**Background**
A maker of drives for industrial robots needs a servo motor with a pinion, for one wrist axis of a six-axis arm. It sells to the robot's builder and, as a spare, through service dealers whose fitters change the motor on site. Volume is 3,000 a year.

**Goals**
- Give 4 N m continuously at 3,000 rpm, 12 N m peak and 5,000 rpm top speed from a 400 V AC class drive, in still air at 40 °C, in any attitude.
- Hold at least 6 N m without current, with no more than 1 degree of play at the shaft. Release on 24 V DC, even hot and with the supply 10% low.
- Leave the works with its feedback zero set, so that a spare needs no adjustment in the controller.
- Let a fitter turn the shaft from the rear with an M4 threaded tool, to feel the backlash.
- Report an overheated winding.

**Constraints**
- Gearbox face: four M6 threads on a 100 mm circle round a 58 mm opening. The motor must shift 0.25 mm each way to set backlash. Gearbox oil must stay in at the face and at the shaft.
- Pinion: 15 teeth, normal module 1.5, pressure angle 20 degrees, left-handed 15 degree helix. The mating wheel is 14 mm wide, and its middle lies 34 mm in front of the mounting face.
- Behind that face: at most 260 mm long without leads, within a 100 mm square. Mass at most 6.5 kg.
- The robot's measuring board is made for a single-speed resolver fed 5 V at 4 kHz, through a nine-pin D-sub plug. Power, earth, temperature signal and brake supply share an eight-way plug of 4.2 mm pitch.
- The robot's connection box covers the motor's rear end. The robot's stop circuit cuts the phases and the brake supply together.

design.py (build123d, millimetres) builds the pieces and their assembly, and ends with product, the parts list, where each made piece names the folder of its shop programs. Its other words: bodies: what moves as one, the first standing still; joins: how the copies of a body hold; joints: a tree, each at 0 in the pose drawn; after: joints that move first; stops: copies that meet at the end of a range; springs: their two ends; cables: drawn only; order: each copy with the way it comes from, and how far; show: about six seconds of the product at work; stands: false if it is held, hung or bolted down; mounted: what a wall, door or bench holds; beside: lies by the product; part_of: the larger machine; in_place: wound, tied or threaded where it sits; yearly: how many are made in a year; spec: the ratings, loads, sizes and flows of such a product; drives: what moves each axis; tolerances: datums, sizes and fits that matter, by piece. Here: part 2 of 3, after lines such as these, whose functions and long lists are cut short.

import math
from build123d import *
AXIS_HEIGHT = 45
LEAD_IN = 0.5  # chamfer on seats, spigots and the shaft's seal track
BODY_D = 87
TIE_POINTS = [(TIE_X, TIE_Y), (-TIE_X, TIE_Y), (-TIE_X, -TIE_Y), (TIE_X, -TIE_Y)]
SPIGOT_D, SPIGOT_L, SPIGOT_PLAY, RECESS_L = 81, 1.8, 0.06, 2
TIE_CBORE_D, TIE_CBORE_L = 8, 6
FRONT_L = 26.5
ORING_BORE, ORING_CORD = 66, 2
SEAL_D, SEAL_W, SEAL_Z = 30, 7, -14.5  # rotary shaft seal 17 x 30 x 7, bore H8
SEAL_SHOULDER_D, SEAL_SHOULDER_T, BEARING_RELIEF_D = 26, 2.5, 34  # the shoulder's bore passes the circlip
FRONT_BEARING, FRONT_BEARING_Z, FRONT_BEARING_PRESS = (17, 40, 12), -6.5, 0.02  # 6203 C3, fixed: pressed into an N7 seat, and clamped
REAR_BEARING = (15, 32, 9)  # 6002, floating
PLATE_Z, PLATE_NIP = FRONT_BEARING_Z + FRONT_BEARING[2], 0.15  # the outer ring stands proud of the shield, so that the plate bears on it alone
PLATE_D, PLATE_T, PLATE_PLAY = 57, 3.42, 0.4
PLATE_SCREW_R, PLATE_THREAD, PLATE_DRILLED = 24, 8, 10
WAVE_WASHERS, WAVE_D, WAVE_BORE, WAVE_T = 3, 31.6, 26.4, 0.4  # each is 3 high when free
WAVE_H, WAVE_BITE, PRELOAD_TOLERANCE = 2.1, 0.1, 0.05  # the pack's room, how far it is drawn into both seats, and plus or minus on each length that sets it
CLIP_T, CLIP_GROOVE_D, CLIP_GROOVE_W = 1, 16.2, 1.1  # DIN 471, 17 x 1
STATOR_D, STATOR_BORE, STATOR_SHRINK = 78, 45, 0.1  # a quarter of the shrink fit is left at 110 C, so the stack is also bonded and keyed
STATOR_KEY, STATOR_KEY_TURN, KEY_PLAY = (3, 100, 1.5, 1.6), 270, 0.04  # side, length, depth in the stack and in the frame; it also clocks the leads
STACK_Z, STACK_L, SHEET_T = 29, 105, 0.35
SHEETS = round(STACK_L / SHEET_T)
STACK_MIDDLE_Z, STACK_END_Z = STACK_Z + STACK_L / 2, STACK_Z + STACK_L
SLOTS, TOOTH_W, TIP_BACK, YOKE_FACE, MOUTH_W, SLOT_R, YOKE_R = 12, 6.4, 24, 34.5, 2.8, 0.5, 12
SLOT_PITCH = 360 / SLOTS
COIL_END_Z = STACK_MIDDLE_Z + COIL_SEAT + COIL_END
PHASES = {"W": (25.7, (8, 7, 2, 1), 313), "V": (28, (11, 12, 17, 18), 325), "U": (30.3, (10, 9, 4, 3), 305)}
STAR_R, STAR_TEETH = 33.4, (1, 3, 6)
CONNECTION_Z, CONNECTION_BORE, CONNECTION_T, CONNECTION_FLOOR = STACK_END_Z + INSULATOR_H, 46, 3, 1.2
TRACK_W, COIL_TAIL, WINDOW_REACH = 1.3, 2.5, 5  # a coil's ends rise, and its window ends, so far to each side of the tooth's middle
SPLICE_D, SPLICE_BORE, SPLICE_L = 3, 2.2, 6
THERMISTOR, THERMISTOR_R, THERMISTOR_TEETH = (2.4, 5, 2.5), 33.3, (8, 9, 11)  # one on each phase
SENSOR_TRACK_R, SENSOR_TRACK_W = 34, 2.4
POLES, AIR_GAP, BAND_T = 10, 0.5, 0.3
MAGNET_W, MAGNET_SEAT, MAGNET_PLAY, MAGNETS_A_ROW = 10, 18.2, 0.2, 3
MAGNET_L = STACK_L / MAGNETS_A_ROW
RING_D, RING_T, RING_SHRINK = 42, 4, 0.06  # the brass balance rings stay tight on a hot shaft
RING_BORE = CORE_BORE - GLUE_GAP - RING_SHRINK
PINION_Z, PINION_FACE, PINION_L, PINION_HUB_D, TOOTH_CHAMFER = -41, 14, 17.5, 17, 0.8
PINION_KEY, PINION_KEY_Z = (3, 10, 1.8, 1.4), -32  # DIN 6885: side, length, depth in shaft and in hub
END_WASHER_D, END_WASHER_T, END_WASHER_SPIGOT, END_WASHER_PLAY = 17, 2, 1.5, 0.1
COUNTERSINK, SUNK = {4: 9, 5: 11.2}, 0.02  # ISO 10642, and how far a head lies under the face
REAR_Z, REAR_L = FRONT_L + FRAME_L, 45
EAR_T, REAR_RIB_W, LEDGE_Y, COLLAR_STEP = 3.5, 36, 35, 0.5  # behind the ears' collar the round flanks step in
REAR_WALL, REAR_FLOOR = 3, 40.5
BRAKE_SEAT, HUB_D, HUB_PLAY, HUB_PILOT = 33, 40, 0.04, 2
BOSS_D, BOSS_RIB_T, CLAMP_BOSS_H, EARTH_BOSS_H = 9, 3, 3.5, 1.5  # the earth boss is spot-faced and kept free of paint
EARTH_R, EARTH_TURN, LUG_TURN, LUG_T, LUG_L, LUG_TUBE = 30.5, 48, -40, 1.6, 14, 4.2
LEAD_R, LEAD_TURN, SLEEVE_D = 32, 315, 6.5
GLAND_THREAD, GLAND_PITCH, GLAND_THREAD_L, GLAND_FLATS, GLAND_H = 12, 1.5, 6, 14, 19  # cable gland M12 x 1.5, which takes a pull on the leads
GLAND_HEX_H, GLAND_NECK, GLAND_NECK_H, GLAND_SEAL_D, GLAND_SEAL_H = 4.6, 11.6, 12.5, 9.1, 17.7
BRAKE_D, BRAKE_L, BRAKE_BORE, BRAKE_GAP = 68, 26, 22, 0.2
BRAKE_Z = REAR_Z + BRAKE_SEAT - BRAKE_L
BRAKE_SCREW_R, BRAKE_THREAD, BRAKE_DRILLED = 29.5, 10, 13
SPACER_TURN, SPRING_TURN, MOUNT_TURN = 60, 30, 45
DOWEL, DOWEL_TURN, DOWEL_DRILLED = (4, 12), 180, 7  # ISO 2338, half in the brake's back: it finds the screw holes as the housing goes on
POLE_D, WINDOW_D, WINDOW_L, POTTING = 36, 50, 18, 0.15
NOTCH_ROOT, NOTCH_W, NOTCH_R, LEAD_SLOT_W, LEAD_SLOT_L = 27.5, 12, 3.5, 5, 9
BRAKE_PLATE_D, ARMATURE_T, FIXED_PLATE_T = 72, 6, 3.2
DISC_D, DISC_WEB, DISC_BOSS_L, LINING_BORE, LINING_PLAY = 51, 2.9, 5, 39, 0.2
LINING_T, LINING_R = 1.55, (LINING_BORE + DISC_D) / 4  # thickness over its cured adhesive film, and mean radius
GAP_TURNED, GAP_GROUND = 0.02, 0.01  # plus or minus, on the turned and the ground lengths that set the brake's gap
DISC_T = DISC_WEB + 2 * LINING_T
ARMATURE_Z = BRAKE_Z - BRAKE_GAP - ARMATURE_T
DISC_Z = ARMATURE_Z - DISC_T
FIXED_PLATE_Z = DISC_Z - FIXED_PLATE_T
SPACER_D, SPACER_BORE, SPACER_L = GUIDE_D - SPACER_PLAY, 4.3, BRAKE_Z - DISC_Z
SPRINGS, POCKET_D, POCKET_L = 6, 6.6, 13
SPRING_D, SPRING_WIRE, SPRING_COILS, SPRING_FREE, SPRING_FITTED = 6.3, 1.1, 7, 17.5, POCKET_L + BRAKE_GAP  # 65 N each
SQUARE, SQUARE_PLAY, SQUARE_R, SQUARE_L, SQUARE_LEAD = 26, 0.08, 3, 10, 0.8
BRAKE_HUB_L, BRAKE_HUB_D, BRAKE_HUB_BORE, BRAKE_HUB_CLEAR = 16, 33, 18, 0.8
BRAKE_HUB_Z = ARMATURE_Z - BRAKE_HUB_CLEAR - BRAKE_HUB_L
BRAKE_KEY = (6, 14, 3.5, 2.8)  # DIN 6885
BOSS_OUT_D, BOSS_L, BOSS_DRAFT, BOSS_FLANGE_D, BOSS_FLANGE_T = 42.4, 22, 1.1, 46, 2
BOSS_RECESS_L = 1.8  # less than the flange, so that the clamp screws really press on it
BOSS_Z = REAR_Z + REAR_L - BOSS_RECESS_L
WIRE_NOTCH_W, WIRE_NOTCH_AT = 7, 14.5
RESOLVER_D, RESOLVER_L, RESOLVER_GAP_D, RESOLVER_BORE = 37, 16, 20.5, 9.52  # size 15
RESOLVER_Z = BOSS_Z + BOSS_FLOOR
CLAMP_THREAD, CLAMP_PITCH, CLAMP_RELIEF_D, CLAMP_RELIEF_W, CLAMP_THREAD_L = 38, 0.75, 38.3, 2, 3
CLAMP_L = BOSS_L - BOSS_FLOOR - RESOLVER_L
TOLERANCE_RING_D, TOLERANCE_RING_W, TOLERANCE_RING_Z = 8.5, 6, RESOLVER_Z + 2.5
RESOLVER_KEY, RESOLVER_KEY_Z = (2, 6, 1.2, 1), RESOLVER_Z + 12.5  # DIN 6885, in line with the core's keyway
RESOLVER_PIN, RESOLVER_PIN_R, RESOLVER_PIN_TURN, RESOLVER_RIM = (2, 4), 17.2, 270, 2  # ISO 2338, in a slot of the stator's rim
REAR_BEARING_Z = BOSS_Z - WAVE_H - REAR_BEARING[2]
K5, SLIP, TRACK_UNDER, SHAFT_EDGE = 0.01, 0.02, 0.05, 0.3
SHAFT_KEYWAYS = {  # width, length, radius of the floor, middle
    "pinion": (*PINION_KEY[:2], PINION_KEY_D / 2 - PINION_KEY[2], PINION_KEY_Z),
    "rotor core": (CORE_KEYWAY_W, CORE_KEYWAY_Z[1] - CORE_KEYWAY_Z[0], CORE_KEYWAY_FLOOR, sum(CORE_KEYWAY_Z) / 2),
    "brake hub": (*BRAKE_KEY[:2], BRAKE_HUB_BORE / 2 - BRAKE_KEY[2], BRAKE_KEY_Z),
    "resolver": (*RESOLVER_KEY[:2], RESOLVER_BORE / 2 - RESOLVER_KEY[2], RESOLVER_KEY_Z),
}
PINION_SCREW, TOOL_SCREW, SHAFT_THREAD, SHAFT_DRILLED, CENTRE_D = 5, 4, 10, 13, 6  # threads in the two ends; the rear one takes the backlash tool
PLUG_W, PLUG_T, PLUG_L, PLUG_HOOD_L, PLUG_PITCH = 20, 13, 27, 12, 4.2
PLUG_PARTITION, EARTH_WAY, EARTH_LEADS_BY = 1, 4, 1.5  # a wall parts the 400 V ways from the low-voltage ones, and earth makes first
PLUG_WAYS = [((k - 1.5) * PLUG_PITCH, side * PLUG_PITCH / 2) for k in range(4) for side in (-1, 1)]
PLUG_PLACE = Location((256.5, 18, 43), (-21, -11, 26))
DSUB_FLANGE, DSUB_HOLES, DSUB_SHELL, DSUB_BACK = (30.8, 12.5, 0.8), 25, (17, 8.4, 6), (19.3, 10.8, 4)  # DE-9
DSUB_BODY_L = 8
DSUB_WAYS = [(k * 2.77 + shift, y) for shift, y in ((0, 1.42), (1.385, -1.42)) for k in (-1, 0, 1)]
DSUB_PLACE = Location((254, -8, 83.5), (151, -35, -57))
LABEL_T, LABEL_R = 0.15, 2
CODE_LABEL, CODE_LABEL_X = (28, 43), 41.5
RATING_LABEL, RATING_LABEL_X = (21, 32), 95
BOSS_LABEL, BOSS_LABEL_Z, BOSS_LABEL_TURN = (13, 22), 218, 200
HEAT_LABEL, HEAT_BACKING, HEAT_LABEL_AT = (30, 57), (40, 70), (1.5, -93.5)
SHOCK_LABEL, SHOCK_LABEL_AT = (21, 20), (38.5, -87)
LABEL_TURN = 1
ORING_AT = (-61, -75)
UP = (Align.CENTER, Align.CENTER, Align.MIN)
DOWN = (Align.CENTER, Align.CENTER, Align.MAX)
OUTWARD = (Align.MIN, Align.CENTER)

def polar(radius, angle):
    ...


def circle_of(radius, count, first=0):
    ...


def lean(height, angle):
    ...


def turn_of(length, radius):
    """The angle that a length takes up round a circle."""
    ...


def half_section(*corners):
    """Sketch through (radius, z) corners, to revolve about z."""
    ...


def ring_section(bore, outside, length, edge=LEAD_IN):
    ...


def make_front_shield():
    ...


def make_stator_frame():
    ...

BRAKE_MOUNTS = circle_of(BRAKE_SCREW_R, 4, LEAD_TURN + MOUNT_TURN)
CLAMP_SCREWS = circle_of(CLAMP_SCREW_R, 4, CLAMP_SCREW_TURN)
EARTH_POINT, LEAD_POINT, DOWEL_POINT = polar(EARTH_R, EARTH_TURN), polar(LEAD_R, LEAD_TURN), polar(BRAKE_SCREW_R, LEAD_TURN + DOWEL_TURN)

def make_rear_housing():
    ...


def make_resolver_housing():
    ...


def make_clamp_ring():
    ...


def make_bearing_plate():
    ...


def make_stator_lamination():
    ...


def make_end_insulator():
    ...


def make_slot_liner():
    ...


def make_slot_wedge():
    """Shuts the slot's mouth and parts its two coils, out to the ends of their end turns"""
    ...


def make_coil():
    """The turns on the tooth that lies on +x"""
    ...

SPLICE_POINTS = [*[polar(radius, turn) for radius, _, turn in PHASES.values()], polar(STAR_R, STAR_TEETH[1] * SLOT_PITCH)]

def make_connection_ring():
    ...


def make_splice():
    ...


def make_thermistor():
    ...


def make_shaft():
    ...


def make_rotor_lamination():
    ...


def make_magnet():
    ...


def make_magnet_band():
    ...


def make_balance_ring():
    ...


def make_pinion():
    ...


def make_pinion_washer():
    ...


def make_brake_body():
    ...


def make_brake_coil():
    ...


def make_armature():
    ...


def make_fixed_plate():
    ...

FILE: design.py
def make_friction_disc():
    """The carrier of the two linings, which its boss centres"""
    with BuildPart() as disc:
        Cylinder(DISC_D / 2, DISC_WEB)
        Cylinder((LINING_BORE - LINING_PLAY) / 2, DISC_BOSS_L)
        with BuildSketch():
            RectangleRounded(SQUARE, SQUARE, SQUARE_R, rotation=45)
        extrude(amount=DISC_BOSS_L, both=True, mode=Mode.SUBTRACT)
        chamfer(disc.faces().sort_by(Axis.Z)[0].inner_wires()[0].edges(), LEAD_IN)
    return disc.part


def make_brake_hub():
    shoulder, flats = Plane.XY.offset(BRAKE_HUB_L - SQUARE_L), SQUARE - SQUARE_PLAY
    with BuildPart() as hub:
        with BuildSketch(shoulder):
            Rectangle(flats, flats, rotation=45)
        extrude(amount=SQUARE_L)
        chamfer(hub.edges().group_by(Axis.Z)[-1], SQUARE_LEAD)
        Cylinder(BRAKE_HUB_D, BRAKE_HUB_L - SQUARE_L, align=UP)
        revolve(ring_section(BRAKE_HUB_BORE, BRAKE_HUB_D, BRAKE_HUB_L), Axis.Z, mode=Mode.INTERSECT)
        with BuildSketch():
            Rectangle(BRAKE_HUB_BORE / 2 + BRAKE_KEY[3], BRAKE_KEY[0] + KEY_PLAY, align=OUTWARD)
        extrude(amount=BRAKE_HUB_L, mode=Mode.SUBTRACT)
    return hub.part


def make_brake_spacer():
    with BuildPart() as spacer:
        Cylinder(SPACER_D / 2, SPACER_L, align=UP)
        chamfer(spacer.edges().filter_by(GeomType.CIRCLE), 0.3)
        Hole(SPACER_BORE / 2)
    return spacer.part


def make_brake_spring():
    with BuildPart() as spring:
        Cylinder(SPRING_D / 2, SPRING_FITTED, align=UP)
        Hole(SPRING_D / 2 - SPRING_WIRE)
    return spring.part


# ---------------------------------------------------------------- bought parts

def bearing_gap(bore, outside):
    return bore + 0.32 * (outside - bore)


def make_inner_ring(bore, outside, width):
    with BuildPart() as ring:
        revolve(ring_section(bore, bearing_gap(bore, outside), width, 0.3), Axis.Z)
        with Locations((0, 0, width / 2)):
            Torus((bore + outside) / 4, 0.14 * (outside - bore), mode=Mode.SUBTRACT)  # raceway
    return ring.part


def make_outer_ring(bore, outside, width):
    """With balls and seals, which lie a little below its faces."""
    with BuildPart() as ring:
        Cylinder(outside / 2, width, align=UP)
        chamfer(ring.edges().filter_by(GeomType.CIRCLE), LEAD_IN)
        Hole(bearing_gap(bore, outside) / 2 + 0.05)
        with Locations((0, 0, 0), (0, 0, width)):
            Cylinder(outside / 2 - 0.12 * (outside - bore), 0.6, mode=Mode.SUBTRACT)
        with Locations((0, 0, width / 2)):
            Torus((bore + outside) / 4, 0.14 * (outside - bore) - 0.03)  # the room that the balls sweep
    return ring.part


def make_shaft_seal():
    """The open side with the garter spring faces +z."""
    r, room, w = FRONT_BEARING[0] / 2, (SEAL_D - FRONT_BEARING[0]) / 2, SEAL_W
    case = [(0.93, 0), (1, 0.1), (1, 0.9), (0.93, 1), (0.76, 1), (0.72, 0.95), (0.72, 0.28)]
    lip = [(0.3, 0.28), (0.25, 0.42), (0.3, 0.56), (0.3, 0.76), (0.36, 0.8), (0.36, 0.88), (0.3, 0.95), (0.23, 0.95), (-0.03, 0.72), (0.205, 0.28), (0.22, 0)]
    with BuildPart() as seal:
        revolve(half_section(*[(r + a * room, b * w) for a, b in case], *[(r + a * w, b * w) for a, b in lip]), Axis.Z)
        with Locations((0, 0, 0.66 * w)):
            Torus(r + 0.34 * w, 0.07 * w)
    return seal.part


def make_circlip():
    inner, lug, back, wide, gap, hole = CLIP_GROOVE_D / 2, 3.8, 2.3, 3.4, 3.3, 1.7
    across = (gap + wide) / 2
    with BuildPart() as clip:
        with BuildSketch():
            with Locations((0, 0.2 * back)):
                Circle(inner + 0.8 * back)
            with Locations((-across, -0.6 * inner), (across, -0.6 * inner)):
                Rectangle(wide, inner + lug, align=(Align.CENTER, Align.MAX))
            Circle(inner + lug, mode=Mode.INTERSECT)
            Circle(inner, mode=Mode.SUBTRACT)
            Rectangle(gap, inner + 2 * lug, align=(Align.CENTER, Align.MAX), mode=Mode.SUBTRACT)
            down = math.sqrt((inner + lug - hole) ** 2 - across**2)
            with Locations((-across, -down), (across, -down)):
                Circle(hole / 2, mode=Mode.SUBTRACT)
        extrude(amount=CLIP_T)
    return clip.part


def make_wave_washer():
    wave = (WAVE_H - WAVE_WASHERS * WAVE_T) / 2 + WAVE_BITE
    rims = [Edge.make_spline([(*polar(d / 2, a), wave + wave * math.cos(math.radians(3 * a))) for a in range(0, 360, 10)], periodic=True) for d in (WAVE_BORE, WAVE_D)]
    with BuildPart() as washer:
        extrude(Face.make_surface_from_curves(*rims), amount=WAVE_T, dir=(0, 0, 1))
    return washer.part


def make_key(side, length):
    with BuildPart() as key:
        with BuildSketch():
            SlotOverall(length, side)
        extrude(amount=side)
        chamfer(key.edges().group_by(Axis.Z)[0] + key.edges().group_by(Axis.Z)[-1], 0.2)
    return key.part


def make_cap_screw(size, length):
    head, socket = {3: (5.5, 2.5), 4: (7, 3)}[size]
    with BuildPart() as screw:
        Cylinder(head / 2, size, align=UP)
        Cylinder(size / 2, length, align=DOWN)
        chamfer(screw.edges().group_by(Axis.Z)[0] + screw.edges().group_by(Axis.Z)[-1], size / 10)
        with BuildSketch(Plane.XY.offset(size)):
            RegularPolygon(socket / 2, 6, major_radius=False)
        extrude(amount=-0.55 * size, mode=Mode.SUBTRACT)
    return screw.part


def make_pan_screw(length):
    with BuildPart() as screw:
        Cylinder(4, 3.1, align=UP)
        fillet(screw.edges().group_by(Axis.Z)[-1], 1.6)
        Cylinder(2, length, align=DOWN)
        chamfer(screw.edges().group_by(Axis.Z)[0], 0.4)
        with BuildSketch(Plane.XY.offset(3.1)):
            Rectangle(4.2, 0.9)
            Rectangle(0.9, 4.2)
        extrude(amount=-1.8, mode=Mode.SUBTRACT)
    return screw.part


def make_countersunk_screw(size, length):
    r, head, socket = size / 2, 1.12 * size, {4: 2.5, 5: 3}[size]
    with BuildPart() as screw:
        revolve(half_section((0, 0), (head, 0), (r, r - head), (r, size / 10 - length), (r - size / 10, -length), (0, -length)), Axis.Z)
        with BuildSketch():
            RegularPolygon(socket / 2, 6, major_radius=False)
        extrude(amount=-0.45 * size, mode=Mode.SUBTRACT)
    return screw.part


def make_dowel(d, length):
    with BuildPart() as pin:
        Cylinder(d / 2, length, align=UP)
        chamfer(pin.edges().filter_by(GeomType.CIRCLE), d / 10)
    return pin.part


WASHER, LOCK_WASHER = (4.3, 9, 0.8), (4.1, 7.6, 0.9)  # ISO 7089 and DIN 127, M4


def make_washer(bore, outside, thickness, slit=0):
    with BuildPart() as washer:
        with BuildSketch():
            Circle(outside / 2)
            Circle(bore / 2, mode=Mode.SUBTRACT)
            if slit:
                Rectangle(outside, slit, align=OUTWARD, mode=Mode.SUBTRACT)
        extrude(amount=thickness)
    return washer.part


def make_resolver_stator():
    with BuildPart() as stator:
        revolve(ring_section(RESOLVER_GAP_D, RESOLVER_D, RESOLVER_L), Axis.Z)
        with Locations((0, 0, 0), (0, 0, RESOLVER_L)):
            Cylinder(RESOLVER_D / 2 - RESOLVER_RIM, RESOLVER_RIM, mode=Mode.SUBTRACT)
        with BuildSketch(), PolarLocations(RESOLVER_PIN_R, 1, RESOLVER_PIN_TURN):
            Rectangle(2 * RESOLVER_RIM, RESOLVER_PIN[0] + KEY_PLAY)
        extrude(amount=RESOLVER_RIM, mode=Mode.SUBTRACT)
    return stator.part


def make_resolver_rotor():
    with BuildPart() as rotor:
        Cylinder(RESOLVER_BORE / 2 + 2.2, RESOLVER_L, align=UP)
        with Locations((0, 0, 4.5), (0, 0, RESOLVER_L - 4.5)):  # rotary transformer and pole stack
            Cylinder(RESOLVER_GAP_D / 2 - 0.25, 6)
        Hole(RESOLVER_BORE / 2)
        with BuildSketch():
            Rectangle(RESOLVER_BORE / 2 + RESOLVER_KEY[3], RESOLVER_KEY[0] + KEY_PLAY, align=OUTWARD)
        extrude(amount=RESOLVER_L, mode=Mode.SUBTRACT)
    return rotor.part


def make_tolerance_ring():
    with BuildPart() as ring:
        with BuildSketch():
            Circle(RESOLVER_BORE / 2 + SLIP)
            Circle(TOLERANCE_RING_D / 2, mode=Mode.SUBTRACT)
            Rectangle(RESOLVER_BORE, 1, align=OUTWARD, mode=Mode.SUBTRACT)
        extrude(amount=TOLERANCE_RING_W / 2 - 0.1, both=True)
    return ring.part


def gland_hexagon(z, height):
    with BuildPart() as hexagon:
        with Locations((0, 0, z)):
            Cylinder(0.578 * GLAND_FLATS, height, align=UP)
        chamfer(hexagon.edges().group_by(Axis.Z)[-1], 0.7)
        with BuildSketch(Plane.XY.offset(z)):
            RegularPolygon(GLAND_FLATS / 2, 6, major_radius=False)
        extrude(amount=height, mode=Mode.INTERSECT)
    return hexagon.part


def make_gland_body():
    with BuildPart() as body:
        Cylinder(GLAND_THREAD / 2, GLAND_THREAD_L, align=DOWN)
        chamfer(body.edges().group_by(Axis.Z)[0], 0.7)
        add(gland_hexagon(0, GLAND_HEX_H))
        Cylinder(GLAND_NECK / 2, GLAND_NECK_H, align=UP)
        with Locations((0, 0, GLAND_NECK_H)):
            CounterBoreHole(SLEEVE_D / 2 + 0.4, GLAND_SEAL_D / 2, GLAND_NECK_H - GLAND_HEX_H)
    return body.part


def make_gland_seal():
    bore, outside = SLEEVE_D / 2, GLAND_SEAL_D / 2 - 0.05
    with BuildPart() as seal:
        revolve(half_section((bore, GLAND_HEX_H), (outside, GLAND_HEX_H), (outside, GLAND_NECK_H + 0.8), (bore + 0.6, GLAND_SEAL_H), (bore, GLAND_SEAL_H)), Axis.Z)
    return seal.part


def make_gland_nut():
    low, thread, mouth = GLAND_HEX_H + 1, GLAND_NECK / 2 + 0.05, SLEEVE_D / 2 + 0.7
    with BuildPart() as nut:
        with Locations((0, 0, GLAND_H)):
            Cylinder(GLAND_FLATS / 2 - 0.3, GLAND_H - low, align=DOWN)
        fillet(nut.edges().group_by(Axis.Z)[-1], 2.4)
        add(gland_hexagon(low, GLAND_NECK_H - 0.3 - low))
        revolve(half_section((0, low), (thread, low), (thread, GLAND_NECK_H + 0.2), (GLAND_SEAL_D / 2, GLAND_NECK_H + 0.9), (mouth, GLAND_SEAL_H), (mouth, GLAND_H), (0, GLAND_H)),
                Axis.Z, mode=Mode.SUBTRACT)  # thread, then the cone that squeezes the seal
    return nut.part


def make_earth_lug():
    with BuildPart() as lug:
        with BuildSketch():
            Circle(4)
            Rectangle(LUG_L - 6, LUG_TUBE - 1, align=OUTWARD)
            Circle(WASHER[0] / 2, mode=Mode.SUBTRACT)
        extrude(amount=LUG_T)
        with Locations(Plane.YZ.offset(LUG_L)), Locations((0, LUG_TUBE / 2 + 0.1)):
            Cylinder(LUG_TUBE / 2, 7, align=DOWN)
            Cylinder(1.3, 6, align=DOWN, mode=Mode.SUBTRACT)
    return lug.part


def make_power_plug():
    """Eight ways in two rows; the wires come in at z = 0."""
    with BuildPart() as plug:
        Box(PLUG_W - 1.2, PLUG_T - 1.2, PLUG_L - PLUG_HOOD_L, align=UP)
        with Locations((0, 0, PLUG_L)):
            Box(PLUG_W, PLUG_T, PLUG_HOOD_L, align=DOWN)
        fillet(plug.edges().filter_by(Axis.Z), 0.6)
        with Locations((0, 0, PLUG_L)):
            Box(PLUG_W - 2, PLUG_T - 2, PLUG_HOOD_L - 2, align=DOWN, mode=Mode.SUBTRACT)
            Box(PLUG_PARTITION, PLUG_T - 2, PLUG_HOOD_L - 2, align=DOWN)
        with Locations((0, 0, 1)):  # panel stops
            Box(PLUG_W + 2.4, 5, 2, align=UP)
        with Locations((0, 0, 4)), GridLocations(PLUG_W, 0, 2, 1):  # panel latches
            Box(2, 3.4, PLUG_L - PLUG_HOOD_L - 3, align=UP)
        with BuildSketch(Plane.YZ):  # ramp for the mating plug's latch
            Polygon((PLUG_T / 2, PLUG_L - 6), (PLUG_T / 2 + 1.4, PLUG_L - 6), (PLUG_T / 2, PLUG_L - 2), align=None)
        extrude(amount=1.7, both=True)
        with Locations(*PLUG_WAYS):
            Box(3.4, 3.4, 12, align=UP, mode=Mode.SUBTRACT)
            Hole(0.8)
    return plug.part


def make_power_contact(shorter=0):
    with BuildPart() as contact:
        with Locations((0, 0, 12)):
            Cylinder(1.4, 10, align=DOWN)
            Cylinder(0.8, PLUG_L - 12.5 - shorter, align=UP)
        chamfer(contact.edges().group_by(Axis.Z)[-1], 0.3)
    return contact.part


def d_sketch(width, height, z=0):
    with BuildSketch(Plane.XY.offset(z)) as outline:
        Trapezoid(width + 1, height, 80, rotation=180)
        fillet(outline.vertices(), 0.3 * height)
    return outline.sketch


def make_feedback_shell():
    with BuildPart() as shell:
        with BuildSketch():
            RectangleRounded(*DSUB_FLANGE[:2], 1)
            with GridLocations(DSUB_HOLES, 0, 2, 1):
                Circle(3.1 / 2, mode=Mode.SUBTRACT)
        extrude(amount=DSUB_FLANGE[2] / 2, both=True)
        extrude(d_sketch(*DSUB_SHELL[:2]), amount=DSUB_SHELL[2])
        extrude(d_sketch(*DSUB_BACK[:2]), amount=-DSUB_BACK[2])
        extrude(d_sketch(DSUB_SHELL[0] - 0.8, DSUB_SHELL[1] - 0.8), amount=DSUB_BODY_L, both=True, mode=Mode.SUBTRACT)
    return shell.part


def make_feedback_insulator():
    with BuildPart() as insulator:
        extrude(d_sketch(DSUB_SHELL[0] - 0.8, DSUB_SHELL[1] - 0.8, -DSUB_BODY_L), amount=DSUB_BODY_L + 1)
        with Locations(*DSUB_WAYS):
            Hole(0.55)
    return insulator.part


def make_feedback_contact():
    with BuildPart() as contact:
        with Locations((0, 0, -DSUB_BODY_L)):
            Cylinder(0.55, DSUB_BODY_L + DSUB_SHELL[2] - 0.4, align=UP)
    return contact.part


def make_label(length, width, corner=LABEL_R):
    with BuildPart() as label:
        with BuildSketch():
            RectangleRounded(length, width, corner)
        extrude(amount=LABEL_T)
    return label.part


def make_boss_label():
    """Wrapped round the resolver housing, in that piece's coordinates."""
    front = BOSS_LABEL_Z - BOSS_Z
    under = [(BOSS_OUT_D / 2 - lean(z - BOSS_FLANGE_T, BOSS_DRAFT), z) for z in (front, front + BOSS_LABEL[0])]
    with BuildPart() as label:
        revolve(half_section(*under, *[(r + LABEL_T, z) for r, z in under[::-1]]), Axis.Z, turn_of(BOSS_LABEL[1], BOSS_OUT_D / 2))
    return label.part


def make_o_ring():
    with BuildPart() as ring:
        Torus((ORING_BORE + ORING_CORD) / 2, ORING_CORD / 2)
    return ring.part


# ---------------------------------------------------------------- places

MOTOR = Plane((0, 0, AXIS_HEIGHT), x_dir=(0, 1, 0), z_dir=(1, 0, 0))
FORWARD = Rot(0, 180, 0)  # for what faces the pinion end


def on_axis(z, turn=0, off=(0, 0)):
    return MOTOR.location * Location((*off, z), (0, 0, turn))


def keyway(floor, middle, turn=0):
    return on_axis(middle, turn) * Pos(floor, 0, 0) * Rot(0, 90, 0)


REAR_END_Z = REAR_Z + REAR_L
SPRING_POINTS = circle_of(BRAKE_SCREW_R, SPRINGS, LEAD_TURN + SPRING_TURN)
SPACER_POINTS = circle_of(BRAKE_SCREW_R, 3, LEAD_TURN + SPACER_TURN)
LUG_PLACE = on_axis(REAR_Z + REAR_FLOOR - EARTH_BOSS_H, LUG_TURN, EARTH_POINT) * Rot(180, 0, 0)
GLAND_PLACE = on_axis(REAR_END_Z, LEAD_TURN + 30, LEAD_POINT)
THERMISTOR_PLACES = [on_axis(COIL_END_Z, tooth * SLOT_PITCH) * Pos(THERMISTOR_R, 0, 0) for tooth in THERMISTOR_TEETH]
SPLICE_PLACES = [on_axis(CONNECTION_Z + CONNECTION_FLOOR, off=p) for p in SPLICE_POINTS]
LIVE_WAYS = [p for way, p in enumerate(PLUG_WAYS, 1) if way != EARTH_WAY]

if __name__ == "__main__":
    stator_lamination, rotor_lamination, magnet = make_stator_lamination(), make_rotor_lamination(), make_magnet()
    insulator, liner, coil, balance_ring = make_end_insulator(), make_slot_liner(), make_coil(), make_balance_ring()
    wedge, thermistor, splice = make_slot_wedge(), make_thermistor(), make_splice()
    spacer, spring, lining = make_brake_spacer(), make_brake_spring(), make_washer(LINING_BORE, DISC_D, LINING_T)
    front_screw, rear_screw, brake_screw, plate_screw = make_cap_screw(4, 30), make_cap_screw(4, 12), make_cap_screw(4, 20), make_cap_screw(3, 10)
    pan_screw, washer, lock_washer = make_pan_screw(8), make_washer(*WASHER), make_washer(*LOCK_WASHER, slit=0.5)
    spacer_screw, wave_washer = make_countersunk_screw(4, 20), make_wave_washer()
    power_contact, feedback_contact = make_power_contact(EARTH_LEADS_BY), make_feedback_contact()
    assembly = Compound(children=[
        on_axis(0) * make_front_shield(),  # Front shield-1
        on_axis(FRONT_L) * make_stator_frame(),  # Stator frame-1
        on_axis(REAR_Z) * make_rear_housing(),  # Rear housing-1
        on_axis(BOSS_Z) * make_resolver_housing(),  # Resolver housing-1
        on_axis(RESOLVER_Z + RESOLVER_L) * make_clamp_ring(),  # Clamp ring-1
        *[on_axis(TIE_CBORE_L, off=p) * FORWARD * front_screw for p in TIE_POINTS],  # Front screw
        *[on_axis(REAR_Z + EAR_T, off=p) * rear_screw for p in TIE_POINTS],  # Rear screw
        *[on_axis(STACK_Z + k * SHEET_T) * stator_lamination for k in range(SHEETS)],  # Stator lamination
        keyway(STATOR_D / 2 - STATOR_KEY[2], STACK_MIDDLE_Z, STATOR_KEY_TURN) * make_key(*STATOR_KEY[:2]),  # Stator key-1
        on_axis(STACK_Z) * FORWARD * insulator,  # End insulator-1
        on_axis(STACK_END_Z) * insulator,  # End insulator-2
        *[on_axis(STACK_MIDDLE_Z, (k + 0.5) * SLOT_PITCH) * liner for k in range(SLOTS)],  # Slot liner
        *[on_axis(STACK_MIDDLE_Z, k * SLOT_PITCH) * coil for k in range(SLOTS)],  # Coil
        *[on_axis(STACK_MIDDLE_Z, (k + 0.5) * SLOT_PITCH) * wedge for k in range(SLOTS)],  # Slot wedge
        *[place * thermistor for place in THERMISTOR_PLACES],  # Thermistor
        on_axis(CONNECTION_Z) * make_connection_ring(),  # Connection ring-1
        *[place * splice for place in SPLICE_PLACES],  # Winding splice
        on_axis(0) * make_shaft(),  # Shaft-1
        *[on_axis(STACK_Z + k * SHEET_T) * rotor_lamination for k in range(SHEETS)],  # Rotor lamination
        *[on_axis(STACK_Z + n * MAGNET_L, k * 360 / POLES) * magnet for k in range(POLES) for n in range(MAGNETS_A_ROW)],  # Magnet
        on_axis(STACK_Z) * make_magnet_band(),  # Magnet band-1
        *[on_axis(z) * balance_ring for z in (STACK_Z - RING_T, STACK_END_Z)],  # Balance ring
        on_axis(PINION_Z) * make_pinion(),  # Pinion-1
        keyway(*SHAFT_KEYWAYS["pinion"][2:]) * make_key(*PINION_KEY[:2]),  # Pinion key-1
        on_axis(PINION_Z - END_WASHER_T) * make_pinion_washer(),  # Pinion washer-1
        on_axis(PINION_Z - END_WASHER_T + SUNK) * FORWARD * make_countersunk_screw(PINION_SCREW, 12),  # Pinion screw-1
        on_axis(SEAL_Z) * FORWARD * make_shaft_seal(),  # Shaft seal-1
        on_axis(FRONT_BEARING_Z) * make_outer_ring(*FRONT_BEARING),  # Front bearing outer ring-1
        on_axis(FRONT_BEARING_Z) * make_inner_ring(*FRONT_BEARING),  # Front bearing inner ring-1
        on_axis(FRONT_BEARING_Z - CLIP_T) * make_circlip(),  # Circlip-1
        on_axis(PLATE_Z) * make_bearing_plate(),  # Bearing plate-1
        *[on_axis(PLATE_Z + PLATE_T, off=p) * plate_screw for p in circle_of(PLATE_SCREW_R, 3, 90)],  # Plate screw
        on_axis(REAR_BEARING_Z) * make_outer_ring(*REAR_BEARING),  # Rear bearing outer ring-1
        on_axis(REAR_BEARING_Z) * make_inner_ring(*REAR_BEARING),  # Rear bearing inner ring-1
        *[on_axis(BOSS_Z - WAVE_H - WAVE_BITE + k * WAVE_T) * wave_washer for k in range(WAVE_WASHERS)],  # Wave washer
        on_axis(BRAKE_Z, LEAD_TURN) * make_brake_body(),  # Brake body-1
        on_axis(BRAKE_Z + BRAKE_L - DOWEL[1] / 2, off=DOWEL_POINT) * make_dowel(*DOWEL),  # Brake dowel-1
        on_axis(BRAKE_Z + 1) * make_brake_coil(),  # Brake coil-1
        *[on_axis(BRAKE_Z - BRAKE_GAP, off=p) * spring for p in SPRING_POINTS],  # Brake spring
        on_axis(ARMATURE_Z, LEAD_TURN) * make_armature(),  # Armature-1
        on_axis(DISC_Z + DISC_T / 2) * make_friction_disc(),  # Friction disc-1
        *[on_axis(z) * lining for z in (DISC_Z, ARMATURE_Z - LINING_T)],  # Brake lining
        on_axis(FIXED_PLATE_Z, LEAD_TURN) * make_fixed_plate(),  # Fixed plate-1
        *[on_axis(DISC_Z, off=p) * spacer for p in SPACER_POINTS],  # Brake spacer
        *[on_axis(FIXED_PLATE_Z + SUNK, off=p) * FORWARD * spacer_screw for p in SPACER_POINTS],  # Spacer screw
        *[on_axis(REAR_END_Z + LOCK_WASHER[2], off=p) * brake_screw for p in BRAKE_MOUNTS],  # Brake screw
        *[on_axis(REAR_END_Z, off=p) * lock_washer for p in BRAKE_MOUNTS],  # Lock washer
        on_axis(BRAKE_HUB_Z) * make_brake_hub(),  # Brake hub-1
        keyway(*SHAFT_KEYWAYS["brake hub"][2:]) * make_key(*BRAKE_KEY[:2]),  # Brake key-1
        on_axis(RESOLVER_Z) * make_resolver_stator(),  # Resolver stator-1
        on_axis(RESOLVER_Z) * make_resolver_rotor(),  # Resolver rotor-1
        on_axis(TOLERANCE_RING_Z + TOLERANCE_RING_W / 2, 180) * make_tolerance_ring(),  # Tolerance ring-1
        keyway(*SHAFT_KEYWAYS["resolver"][2:]) * make_key(*RESOLVER_KEY[:2]),  # Resolver key-1
        on_axis(BOSS_Z, off=polar(RESOLVER_PIN_R, RESOLVER_PIN_TURN)) * make_dowel(*RESOLVER_PIN),  # Resolver pin-1
        *[on_axis(BOSS_Z + BOSS_FLANGE_T, off=p) * washer for p in CLAMP_SCREWS],  # Clamp washer
        *[on_axis(BOSS_Z + BOSS_FLANGE_T + WASHER[2], off=p) * pan_screw for p in CLAMP_SCREWS],  # Clamp screw
        GLAND_PLACE * make_gland_body(),  # Gland body-1
        GLAND_PLACE * make_gland_seal(),  # Gland seal-1
        GLAND_PLACE * make_gland_nut(),  # Gland nut-1
        LUG_PLACE * make_earth_lug(),  # Earth lug-1
        LUG_PLACE * Pos(0, 0, LUG_T) * lock_washer,  # Lock washer-5
        LUG_PLACE * Pos(0, 0, LUG_T + LOCK_WASHER[2]) * make_pan_screw(8),  # Earth screw-1
        PLUG_PLACE * make_power_plug(),  # Power plug-1
        *[PLUG_PLACE * Pos(*p) * power_contact for p in LIVE_WAYS],  # Power contact
        PLUG_PLACE * Pos(*PLUG_WAYS[EARTH_WAY - 1]) * make_power_contact(),  # Earth contact-1
        DSUB_PLACE * make_feedback_shell(),  # Feedback plug shell-1
        DSUB_PLACE * make_feedback_insulator(),  # Feedback plug insulator-1
        *[DSUB_PLACE * Pos(*p) * feedback_contact for p in DSUB_WAYS],  # Feedback contact
        Pos(CODE_LABEL_X, 0, AXIS_HEIGHT + BODY_D / 2) * make_label(*CODE_LABEL),  # Code label-1

        Pos(RATING_LABEL_X, 0, AXIS_HEIGHT + BODY_D / 2) * make_label(*RATING_LABEL),  # Rating label-1
        on_axis(BOSS_Z, BOSS_LABEL_TURN) * make_boss_label(),  # Resolver label-1
        Location((*HEAT_LABEL_AT, 0), (0, 0, LABEL_TURN)) * make_label(*HEAT_BACKING),  # Label backing-1
        Location((*HEAT_LABEL_AT, LABEL_T), (0, 0, LABEL_TURN)) * make_label(*HEAT_LABEL, 0.5),  # Heat label-1
        Location((*SHOCK_LABEL_AT, 0), (0, 0, LABEL_TURN)) * make_label(*SHOCK_LABEL, 0.5),  # Shock label-1
        Pos(*ORING_AT, ORING_CORD / 2) * make_o_ring(),  # O-ring-1
    ])


# ---------------------------------------------------------------- wiring

def station(place, at=(0, 0, 0), way=(0, 0, 1)):
    """A point of a cable and its heading, given in the coordinates of a place."""
    here, ahead = (place * Pos(*at)).position, (place * Pos(*at) * Pos(*way)).position
    return ["frame", [round(v, 2) for v in here], [round(v, 3) for v in (ahead - here).normalized()]]


def cable(d, finish, *stations):
    return {"d": d, "finish": finish, "through": list(stations)}


def along(at, way):
    return Plane(at, x_dir=Vector(0, 1, 0).cross(Vector(way)), z_dir=way).location


LINK_D, PHASE_D, PILOT_WIRE_D, SIGNAL_D = 1.1, 2.2, 1.1, 1  # sleeved winding wire, and leads of 1.5, 0.25 and 0.14 mm2
TRACK_LEVEL = CONNECTION_Z + CONNECTION_FLOOR + LINK_D / 2 + 0.05
RISE = TRACK_LEVEL - COIL_END_Z  # also the radius of a link's bend into its track


def on_ring(radius, turn, z, way):
    return station(on_axis(z, turn), (radius, 0, 0), way)


def in_track(radius, first, last):
    """Stations along a track of the connection ring, from one angle to another."""
    steps, way = math.ceil(abs(last - first) / SLOT_PITCH), math.copysign(1, last - first)
    return [on_ring(radius, first + (last - first) * k / steps, TRACK_LEVEL, (0, way, 0)) for k in range(steps + 1)]


def link(radius, first, last):
    """From one coil's end up into the track, along it, and down to another coil's end."""
    way = math.copysign(1, last - first)
    tail, bend = way * turn_of(COIL_TAIL, radius), way * turn_of(RISE, radius)
    start, end = first * SLOT_PITCH + tail, last * SLOT_PITCH - tail
    return cable(LINK_D, "copper", on_ring(radius, start, COIL_END_Z, (0, 0, 1)), *in_track(radius, start + bend, end - bend), on_ring(radius, end, COIL_END_Z, (0, 0, -1)))


def to_splice(radius, tooth, turn):
    """From a coil's end to the splice at that angle: straight up into it, or along the track."""
    gap = turn - tooth * SLOT_PITCH
    if abs(gap) < SLOT_PITCH / 2:
        return cable(LINK_D, "copper", on_ring(radius, turn, COIL_END_Z, (0, 0, 1)), on_ring(radius, turn, TRACK_LEVEL + 1, (0, 0, 1)))
    tail, bend, foot = [math.copysign(turn_of(length, radius), gap) for length in (COIL_TAIL, RISE, SPLICE_D / 2)]
    start = tooth * SLOT_PITCH + tail
    return cable(LINK_D, "copper", on_ring(radius, start, COIL_END_Z, (0, 0, 1)), *in_track(radius, start + bend, turn - foot))


COIL_LINKS = [*[link(radius, a, b) for radius, teeth, _ in PHASES.values() for a, b in zip(teeth, teeth[1:])],
              *[to_splice(radius, teeth[0], turn) for radius, teeth, turn in PHASES.values()],
              *[to_splice(STAR_R, tooth, STAR_TEETH[1] * SLOT_PITCH) for tooth in STAR_TEETH]]

POWER_SLEEVE = [*[along((z, LEAD_POINT[0], AXIS_HEIGHT + LEAD_POINT[1]), (1, 0, 0)) for z in (REAR_END_Z - GLAND_THREAD_L, REAR_END_Z + GLAND_H + 1)],
                along((252, 15.5, 22), (1, -0.45, 0.4))]
SIGNAL_SLEEVE = [along((227.5, -1, 74), (0.6, -0.15, 0.78)), along((239, -4.5, 87.5), (0.66, -0.2, 0.7)), along((252.5, -8, 100.5), (1, 0, 0.7))]
CORE_AT, CORNER_AT = 1.56, 1.65  # in the bundle: the four thick wires round its middle, the four thin ones between them
SIDE_LANE = (0.6, -4.6)  # in the notch's corner, where U's lead lets W's pass


def power_wire(d, finish, inside, slot, way):
    """From inside the motor through the gland and the sleeve to its way of the plug. slot: its place in the bundle, down and across."""
    down, across = slot
    return cable(d, finish, *inside, *[station(place, (down, across, 0)) for place in POWER_SLEEVE],
                 station(PLUG_PLACE, (*PLUG_WAYS[way - 1], -1)), station(PLUG_PLACE, (*PLUG_WAYS[way - 1], 2)))


def in_notch(z, slot):
    return station(on_axis(z, off=LEAD_POINT), (slot[1], -slot[0], 0))


def phase_wire(finish, phase, lane, slot, way):
    """From its splice into a lane of the brake's notch, and from there to its slot in the bundle."""
    start = station(SPLICE_PLACES[list(PHASES).index(phase)], (0, 0, SPLICE_L - 1))
    return power_wire(PHASE_D, finish, [start, in_notch(DISC_Z, lane), in_notch(BRAKE_Z, slot)], slot, way)


def on_thermistor(k, side, way=1):
    """Where a lead leaves (way 1) or enters (-1) one end of a thermistor."""
    return station(THERMISTOR_PLACES[k], (0, side * (THERMISTOR[1] / 2 - 0.6), THERMISTOR[2] - 0.2), (0, side * way, 0.5 * way))


def thermistor_wires():
    """The three in series: a link from each to the next on the track's inner side, and the first one's lead back on its outer side."""
    turns, inner, outer = [tooth * SLOT_PITCH for tooth in THERMISTOR_TEETH], SENSOR_TRACK_R - PILOT_WIRE_D / 2, SENSOR_TRACK_R + PILOT_WIRE_D / 2
    clear = turn_of(WINDOW_REACH + 1, SENSOR_TRACK_R)
    links = [cable(PILOT_WIRE_D, "white plastic", on_thermistor(k, 1), *in_track(inner, turns[k] + clear, turns[k + 1] - clear), on_thermistor(k + 1, -1, -1)) for k in (0, 1)]
    back = [station(THERMISTOR_PLACES[0], (0.9, -1, THERMISTOR[2]), (0.3, 1, 0.5)), *in_track(outer, turns[0] + clear, LEAD_TURN - SLOT_PITCH)]
    up = [station(THERMISTOR_PLACES[2], (0, 1, THERMISTOR[2]))]
    leads = [power_wire(PILOT_WIRE_D, "white plastic", [*start, in_notch(DISC_Z, slot)], slot, way)
             for start, slot, way in ((up, (-CORNER_AT, CORNER_AT), 5), (back, (CORNER_AT, CORNER_AT), 6))]
    return [*links, *leads]


def brake_wire(finish, side, slot, way):
    start = station(on_axis(BRAKE_Z + 2.5, LEAD_TURN), (WINDOW_D / 2 - POTTING, side * 1.2, 0), (1, side * 0.25, 0.6))
    return power_wire(PILOT_WIRE_D, finish, [start, in_notch(BRAKE_Z + LEAD_SLOT_L + 3, slot)], slot, way)


def earth_wire(slot):
    """From the lug in a loop beside the brake, with more slack than the other wires."""
    in_lug = [station(LUG_PLACE, (x, 0, LUG_TUBE / 2 + 0.1), (1, 0, 0)) for x in (LUG_L - 5, LUG_L)]
    loop = [on_ring(BRAKE_D / 2 + 2.4, turn, REAR_Z + z, heading) for z, turn, heading in ((35.5, 6, (0, -1, -0.45)), (28, -10, (0, -1, -0.9)), (23.5, -28, (-0.2, -1, 0.1)))]
    return power_wire(PHASE_D, "green plastic", [*in_lug, *loop, in_notch(REAR_Z + BRAKE_SEAT, slot)], slot, EARTH_WAY)


def resolver_wire(finish, k):
    row, side = k % 3 - 1, k // 3 - 0.5
    slot = (row * 1.1, side * 1.1, 0)
    return cable(SIGNAL_D, finish, station(on_axis(BOSS_Z + WIRE_NOTCH_AT - 1 + row * 1.1), (side * 1.1, RESOLVER_D / 2, 0), (0, 1, 0.1)),
                 *[station(place, slot) for place in SIGNAL_SLEEVE],
                 station(along((259, -5.5, 98), (0.6, 0.3, -1)), slot),
                 station(DSUB_PLACE, (*DSUB_WAYS[k], -DSUB_BODY_L)))


# Supplies, all from the robot's controller, which has the fuses, and whose stop circuit cuts the phases and the brake:
#   phases U, V, W   servo drive, 400 V AC class, 3.8 A rated and 11.7 A peak: power plug ways 1 to 3, 1.5 mm2 red, blue and white to the splices
#   earth            power plug way 4, 1.5 mm2 to the lug in the rear housing
#   thermistors      temperature input, 2.5 V and 1 mA: power plug ways 5 and 6, PTFE leads rated 600 V to the three in series
#   brake            brake output, 24 V DC and 0.75 A: power plug way 7 (plus) and way 8 (minus), PTFE leads rated 600 V to the brake coil
#   resolver         measuring board, 5 V rms at 4 kHz and 50 mA: D-sub plug, pairs for excitation, sine and cosine
CABLES = [
    *COIL_LINKS,
    phase_wire("red plastic", "U", SIDE_LANE, (0, -CORE_AT), 1),
    phase_wire("blue plastic", "V", (-CORE_AT, 0), (-CORE_AT, 0), 2),
    phase_wire("white plastic", "W", (0, -CORE_AT), (CORE_AT, 0), 3),
    earth_wire((0, CORE_AT)),
    *thermistor_wires(),
    brake_wire("light blue plastic", 1, (-CORNER_AT, -CORNER_AT), 7), brake_wire("black plastic", -1, (CORNER_AT, -CORNER_AT), 8),
    cable(SLEEVE_D, "black rubber", *[station(place) for place in POWER_SLEEVE]),
    *[resolver_wire(f"{colour} plastic", k) for k, colour in enumerate(("yellow", "black", "blue", "red", "white", "orange"))],
    cable(5.2, "dark grey plastic", *[station(place) for place in SIGNAL_SLEEVE]),
]


# ---------------------------------------------------------------- product

def copies(name, count, first=1):
    return [f"{name}-{k}" for k in range(first, first + count)]


def put(names, way=1, travel=30):
    """One step of assembly along the shaft: from the rear (1) or from the pinion end (-1)."""
    return {"put": [names] if isinstance(names, str) else names, "from": [way, 0, 0], "travel": travel}


def stacked(names):
    return [{"put": names[:1]}, *[put(name, travel=5) for name in names[1:]]]


def outward(angle):
    return [0, *[round(v, 4) for v in polar(1, angle)]]


def made(folder, material, finish, **more):
    return {"folder": folder, "material": material, "finish": finish, **more}


def bought(name, material, finish, grams, **more):
    return {"bought": name, "material": material, "finish": finish, "grams": grams, **more}


def held_faces(band, *points, **more):
    """Plane faces, each given by a point on it, that lie within plus or minus band of their place from the piece's seat."""
    return {"features": [{"at": [round(v, 3) for v in point], "place": band} for point in points], **more}


def fine_thread(male, start, end, d=CLAMP_THREAD, pitch=CLAMP_PITCH):
    return [{"male": male, "d": d, "pitch": pitch, "from": [0, 0, start], "to": [0, 0, end]}]


STATOR_SHEETS, ROTOR_SHEETS, MAGNETS = copies("Stator lamination", SHEETS), copies("Rotor lamination", SHEETS), copies("Magnet", POLES * MAGNETS_A_ROW)
COILS, LINERS, WEDGES = copies("Coil", SLOTS), copies("Slot liner", SLOTS), copies("Slot wedge", SLOTS)
THERMISTORS, SPLICES = copies("Thermistor", len(THERMISTOR_TEETH)), copies("Winding splice", len(SPLICE_POINTS))
SPACERS, LININGS = copies("Brake spacer", 3), copies("Brake lining", 2)
POWER_CONTACTS, FEEDBACK_CONTACTS = [*copies("Power contact", len(LIVE_WAYS)), "Earth contact-1"], copies("Feedback contact", len(DSUB_WAYS))
PAINT, ELECTRICAL_STEEL = "#d3d6d0 paint", "electrical steel M270-35A"
RESOLVER, POWER_PLUG = "brushless resolver, size 15, single speed, 5 V 4 kHz, ratio 0.5", "crimp plug, 8 ways, 4.2 pitch, 600 V 13 A"
FEEDBACK_PLUG, GLAND = "D-sub crimp plug DE-9, 3 A", "brass cable gland M12 x 1.5, cable 3 to 6.5 mm, IP68"
THREADLOCKED = [([*copies("Front screw", 4), *copies("Rear screw", 4)], "Stator frame-1"), (copies("Plate screw", 3), "Front shield-1"),
                (copies("Spacer screw", 3), "Brake body-1"), (copies("Clamp screw", 4), "Rear housing-1"), (["Pinion screw-1"], "Shaft-1"),
                (["Clamp ring-1"], "Resolver housing-1")]
RATED_NM, PEAK_NM, TOP_RPM = 4, 12, 5000

product = {
    "name": "Robot servo motor with pinion",
    "yearly": 3000,
    "part_of": "industrial robot",
    "stands": False,  # it is bolted to the robot's gearbox
    "mounted": ["Front shield-1"],
    "beside": ["O-ring-1", "Label backing-1", "Heat label-1", "Shock label-1"],
    "pieces": {
        "Front shield": made("front_shield", "aluminium A356", PAINT),  # nose, pilot and mounting face are masked and stay bare
        "Stator frame": made("stator_frame", "aluminium 6063-T6", PAINT),
        "Rear housing": made("rear_housing", "aluminium A380", PAINT),
        "Resolver housing": made("resolver_housing", "aluminium A380", "aluminium", threads=fine_thread(False, BOSS_L - CLAMP_THREAD_L, BOSS_L)),
        "Clamp ring": made("clamp_ring", "aluminium 6061-T6", "aluminium", threads=fine_thread(True, 0, CLAMP_L)),
        "Bearing plate": made("bearing_plate", "mild steel S235", "zinc steel"),
        "Stator lamination": made("stator_lamination", ELECTRICAL_STEEL, "steel"),
        "End insulator": made("end_insulator", "PBT-GF30 V0", "cream plastic"),
        "Connection ring": made("connection_ring", "PBT-GF30 V0", "cream plastic"),
        "Shaft": made("shaft", "alloy steel 42CrMo4", "steel"),
        "Rotor lamination": made("rotor_lamination", ELECTRICAL_STEEL, "steel"),
        "Balance ring": made("balance_ring", "brass C360", "brass"),
        "Pinion": made("pinion", "case-hardening steel 16MnCr5", "steel"),
        "Pinion washer": made("pinion_washer", "steel C45", "steel"),
        "Brake body": made("brake_body", "mild steel S235", "zinc steel"),
        "Armature": made("armature", "mild steel S235", "blackened steel"),
        "Fixed plate": made("fixed_plate", "mild steel S235", "blackened steel"),
        "Friction disc": made("friction_disc", "aluminium 6061-T6", "aluminium"),
        "Brake hub": made("brake_hub", "steel C45", "blackened steel"),
        "Brake spacer": made("brake_spacer", "free-cutting steel 11SMnPb30", "steel"),
        "Brake spring": made("brake_spring", "spring steel", "steel"),
        "Coil": bought("enamelled copper wire 0.85, grade 2, class 200, winding of 30 turns", "copper", "copper", 38),
        "Slot liner": bought("slot liner, aramid paper 0.25, creased", "aramid paper", "cream plastic", 0.9, flexible=True),
        "Slot wedge": bought("slot wedge with phase separator, aramid paper 0.35, creased", "aramid paper", "cream plastic", 1, flexible=True),
        "Thermistor": bought("PTC thermistor 155 C, DIN 44082, one of a triple, sleeved for 2.5 kV", "ceramic in epoxy", "blue plastic", 0.2),
        "Winding splice": bought("parallel crimp splice 1.5 mm2, 3 x 6", "copper, tinned", "tin", 0.2),
        "Magnet": bought("magnet segment NdFeB N42SH 35 x 10 x 3.5", "neodymium", "nickel", 8.7),
        "Magnet band": bought("glass-fibre banding tape 0.3, resin cured", "glass fibre", "#b5ad7a plastic", 8),
        "Brake coil": bought("brake coil 24 V DC 18 W, 960 turns, potted", "copper", "copper", 90),
        "Brake lining": bought("friction lining ring 39 x 51 x 1.55 with its adhesive film, ground within 0.02, for dry holding brakes, friction 0.4 or more", "resin-bonded friction material", "brown plastic", 2.5),
        "Resolver stator": bought(RESOLVER, "laminated steel and copper", "steel", 55),
        "Resolver rotor": bought(RESOLVER, "laminated steel and copper", "copper", 20),
        "Tolerance ring": bought("tolerance ring 9.5 x 6, spring steel", "spring steel", "steel", 0.2, flexible=True),
        "Front bearing outer ring": {"bought": "BEARING 6203"},
        "Front bearing inner ring": {"bought": "BEARING 6203"},
        "Rear bearing outer ring": {"bought": "BEARING 6002"},
        "Rear bearing inner ring": {"bought": "BEARING 6002"},
        "Wave washer": bought("wave spring washer for a 32 mm bearing seat, 31.6 x 26.4 x 0.4, 50 N", "spring steel", "bright steel", 0.744, flexible=True),
        "Shaft seal": bought("rotary shaft seal 17 x 30 x 7, type A, FKM", "rubber FKM", "#4a2218 rubber", 7.4),
        "Circlip": bought("shaft circlip DIN 471 17 x 1, groove 16.2 x 1.1", "spring steel", "blackened spring steel", 0.833, flexible=True),
        "Pinion key": bought("parallel key DIN6885 A 3 x 3 x 10, steel C45", "steel C45", "bright steel", 0.66),
        "Brake key": bought("parallel key DIN6885 A 6 x 6 x 14, steel C45", "steel C45", "bright steel", 3.6),
        "Resolver key": bought("parallel key DIN6885 A 2 x 2 x 6, steel C45", "steel C45", "bright steel", 0.17),
        "Stator key": bought("parallel key of key steel DIN 6880, 3 x 3 x 100, steel C45", "steel C45", "bright steel", 7),
        "Brake dowel": {"bought": "ISO2338 4x12"},
        "Resolver pin": {"bought": "ISO2338 2x4"},
        "Front screw": {"bought": "ISO4762 M4x30"},
        "Rear screw": {"bought": "ISO4762 M4x12", "finish": PAINT},  # only the heads are painted
        "Brake screw": {"bought": "ISO4762 M4x20"},
        "Spacer screw": {"bought": "ISO10642 M4x20"},
        "Plate screw": {"bought": "ISO4762 M3x10"},
        "Pinion screw": {"bought": "ISO10642 M5x12", "finish": "steel"},
        "Clamp screw": {"bought": "ISO7045 M4x8"},
        "Earth screw": {"bought": "ISO7045 M4x8"},
        "Clamp washer": {"bought": "ISO7089 M4"},
        "Lock washer": bought("spring lock washer M4, DIN 127 B, 4.1 x 7.6 x 0.9", "spring steel", "zinc steel", 0.2),
        "Gland body": bought(GLAND, "brass", "nickel", 8.7, threads=fine_thread(True, 0, -GLAND_THREAD_L, GLAND_THREAD, GLAND_PITCH)),
        "Gland seal": bought(GLAND, "rubber", "black rubber", 0.4),
        "Gland nut": bought(GLAND, "brass", "nickel", 5.7),
        "Earth lug": bought("bare ring terminal 1.5 mm2, M4", "copper, tinned", "tin", 1.2),
        "Power plug": bought(POWER_PLUG, "PA6", "black plastic", 3.2),
        "Power contact": bought(POWER_PLUG, "brass", "gold", 0.3),
        "Earth contact": bought(POWER_PLUG, "brass", "gold", 0.3),
        "Feedback plug shell": bought(FEEDBACK_PLUG, "steel, tinned", "tin", 4.4),
        "Feedback plug insulator": bought(FEEDBACK_PLUG, "PBT-GF30 V0", "black plastic", 1.5),
        "Feedback contact": bought(FEEDBACK_PLUG, "brass", "gold", 0.1),
        "Code label": bought("self-adhesive polyester label 43 x 28", "PET", "white plastic", 0.2),
        "Rating label": bought("self-adhesive polyester label 32 x 21", "PET", "#c2c5c3 plastic", 0.1),
        "Resolver label": bought("self-adhesive polyester label 22 x 13", "PET", "white plastic", 0.05, flexible=True),
        "Heat label": bought("hot-surface warning label 57 x 30", "PET", "#d8c636 plastic", 0.3),
        "Label backing": bought("release paper 70 x 40", "paper", "#e3e7e6 plastic", 0.3),
        "Shock label": bought("electric-shock warning label 21 x 20", "PET", "#e6c200 plastic", 0.1),
        "O-ring": {"bought": "ORING 66x2"},
    },
    "bodies": {
        "frame": ["Front shield-1"],
        # The friction disc turns with the hub and also floats along it, by the brake's gap at most
        "rotor": ["Shaft-1", *ROTOR_SHEETS, *MAGNETS, "Magnet band-1", *copies("Balance ring", 2), "Pinion-1", "Pinion key-1", "Pinion washer-1", "Pinion screw-1",
                  "Front bearing inner ring-1", "Rear bearing inner ring-1", "Circlip-1", "Brake hub-1", "Brake key-1", "Friction disc-1", *LININGS,
                  "Resolver rotor-1", "Tolerance ring-1", "Resolver key-1"],
        "armature": ["Armature-1"],
    },
    "joins": [
        *[[a, b, "glue"] for stack in (STATOR_SHEETS, ROTOR_SHEETS) for a, b in zip(stack, stack[1:])],  # bonding varnish
        *[[sheet, "Stator frame-1", "press"] for sheet in STATOR_SHEETS],  # the frame is shrunk on hot, over a film of epoxy that keeps the heat's path
        ["Stator key-1", "Stator frame-1", "glue"],
        *[[name, "Shaft-1", "glue"] for name in ROTOR_SHEETS],  # retaining compound
        *[[name, "Shaft-1", "press"] for name in copies("Balance ring", 2)],  # shrunk on at 250 C, before the magnets are fitted
        ["End insulator-1", STATOR_SHEETS[0], "glue"], ["End insulator-2", STATOR_SHEETS[-1], "glue"],  # impregnating resin, as are the next five lines
        *[[name, liner, "glue"] for names in (COILS, WEDGES) for name, liner in zip(names, LINERS)],
        *[[coil, "End insulator-2", "glue"] for coil in COILS],
        *[[sensor, COILS[tooth], "glue"] for sensor, tooth in zip(THERMISTORS, THERMISTOR_TEETH)],
        ["Connection ring-1", "End insulator-2", "glue"],
        *[[name, "Connection ring-1", "glue"] for name in SPLICES],
        *[[magnet, "Magnet band-1", "glue"] for magnet in MAGNETS],
        *[[magnet, f"Balance ring-{end + 1}", "glue"] for end in (0, 1) for magnet in MAGNETS[end * (MAGNETS_A_ROW - 1)::MAGNETS_A_ROW]],
        *[[name, "Shaft-1", "press"] for name in ("Pinion-1", "Brake hub-1", "Front bearing inner ring-1", "Rear bearing inner ring-1")],
        ["Tolerance ring-1", "Resolver rotor-1", "press"], ["Tolerance ring-1", "Shaft-1", "press"],
        ["Resolver pin-1", "Resolver housing-1", "press"], ["Resolver stator-1", "Resolver housing-1", "glue"],
        ["Front bearing outer ring-1", "Front shield-1", "press"], ["Shaft seal-1", "Front shield-1", "press"],
        ["Brake coil-1", "Brake body-1", "glue"], ["Brake dowel-1", "Brake body-1", "press"],
        *[[name, "Friction disc-1", "glue"] for name in LININGS],  # nitrile-phenolic film, cured hot between ground platens
        *[[screw, piece, "glue"] for screws, piece in THREADLOCKED for screw in screws],  # threadlocker
        ["Code label-1", "Stator frame-1", "glue"], ["Rating label-1", "Stator frame-1", "glue"], ["Resolver label-1", "Resolver housing-1", "glue"],
        ["Heat label-1", "Label backing-1", "glue"],
    ],
    "joints": [
        {"name": "shaft", "type": "hinge", "on": "frame", "moves": "rotor", "at": [0, 0, AXIS_HEIGHT], "axis": [1, 0, 0], "after": {"brake": BRAKE_GAP}},
        {"name": "brake", "type": "slide", "on": "frame", "moves": "armature", "at": [ARMATURE_Z, 0, AXIS_HEIGHT], "axis": [1, 0, 0], "range": [0, BRAKE_GAP]},
    ],
    "stops": [
        {"joint": "brake", "at": 0, "between": ["Armature-1", "Brake lining-2"]},
        {"joint": "brake", "at": BRAKE_GAP, "between": ["Armature-1", "Brake body-1"]},
    ],
    "springs": [{"copy": name, "from": ["armature", [BRAKE_Z - BRAKE_GAP, y, AXIS_HEIGHT + z]], "to": ["frame", [BRAKE_Z + POCKET_L, y, AXIS_HEIGHT + z]]}
                for name, (y, z) in zip(copies("Brake spring", SPRINGS), SPRING_POINTS)],
    "drives": [
        {"joint": "shaft", "by": ["Coil-1", "Magnet-2"], "rated": RATED_NM, "peak": PEAK_NM, "speed": TOP_RPM * 6, "brake": True},
    ],
    "tolerances": {
        # The brake's gap
        "Brake spacer": held_faces(GAP_TURNED, ((SPACER_BORE + SPACER_D) / 4, 0, 0)),
        "Friction disc": held_faces(GAP_TURNED, (LINING_R, 0, DISC_WEB / 2), datums=[[LINING_R, 0, -DISC_WEB / 2]]),
        "Armature": held_faces(GAP_GROUND, (LINING_R, 0, ARMATURE_T)),
        # The wave washers' room: from each housing piece's joint face, and between the shaft's two bearing shoulders
        "Front shield": held_faces(PRELOAD_TOLERANCE, ((BEARING_RELIEF_D + FRONT_BEARING[1]) / 4, 0, FRONT_BEARING_Z)),
        "Stator frame": held_faces(PRELOAD_TOLERANCE, ((SPIGOT_D + BODY_D) / 4, 0, 0)),
        "Rear housing": held_faces(PRELOAD_TOLERANCE, (HUB_D / 2, 0, REAR_L - BOSS_RECESS_L)),
        "Shaft": held_faces(PRELOAD_TOLERANCE / 2, (FRONT_BEARING[0] / 2 + LEAD_IN, 0, PLATE_Z), (REAR_BEARING[0] / 2 + LEAD_IN, 0, REAR_BEARING_Z)),
        # The balance rings' shrink fit
        "Balance ring": {"features": [{"at": [RING_BORE / 2, 0, RING_T / 2], "size": "H7"}]},
    },
    "cables": CABLES,
    "order": [
        {"group": "stator core", "steps": stacked(STATOR_SHEETS)},
        {"group": "wound stator", "steps": [
            {"put": ["@stator core"]}, put("End insulator-1", -1), put("End insulator-2"), put(LINERS, travel=120),
            {"put": COILS, "in_place": "wound"}, put(WEDGES, travel=130), put(THERMISTORS), put("Connection ring-1"), put(SPLICES),
            {"put": ["Stator key-1"], "from": outward(STATOR_KEY_TURN), "travel": 10}]},
        {"group": "stator", "steps": [{"put": ["Stator frame-1"]}, put("@wound stator", travel=160)]},
        {"group": "lined disc", "steps": [{"put": ["Friction disc-1"]}, put("Brake lining-1", -1), put("Brake lining-2")]},
        # The finished brake's gap takes a 0.15 feeler all round, and refuses one of 0.25
        {"group": "brake", "steps": [
            {"put": ["Brake body-1"]}, put("Brake dowel-1"), put("Brake coil-1", -1), put(copies("Brake spring", SPRINGS), -1), put(SPACERS, -1), put("Armature-1", -1),
            put("@lined disc", -1), put("Fixed plate-1", -1), put(copies("Spacer screw", 3), -1)]},
        {"group": "rotor core", "steps": stacked(ROTOR_SHEETS)},
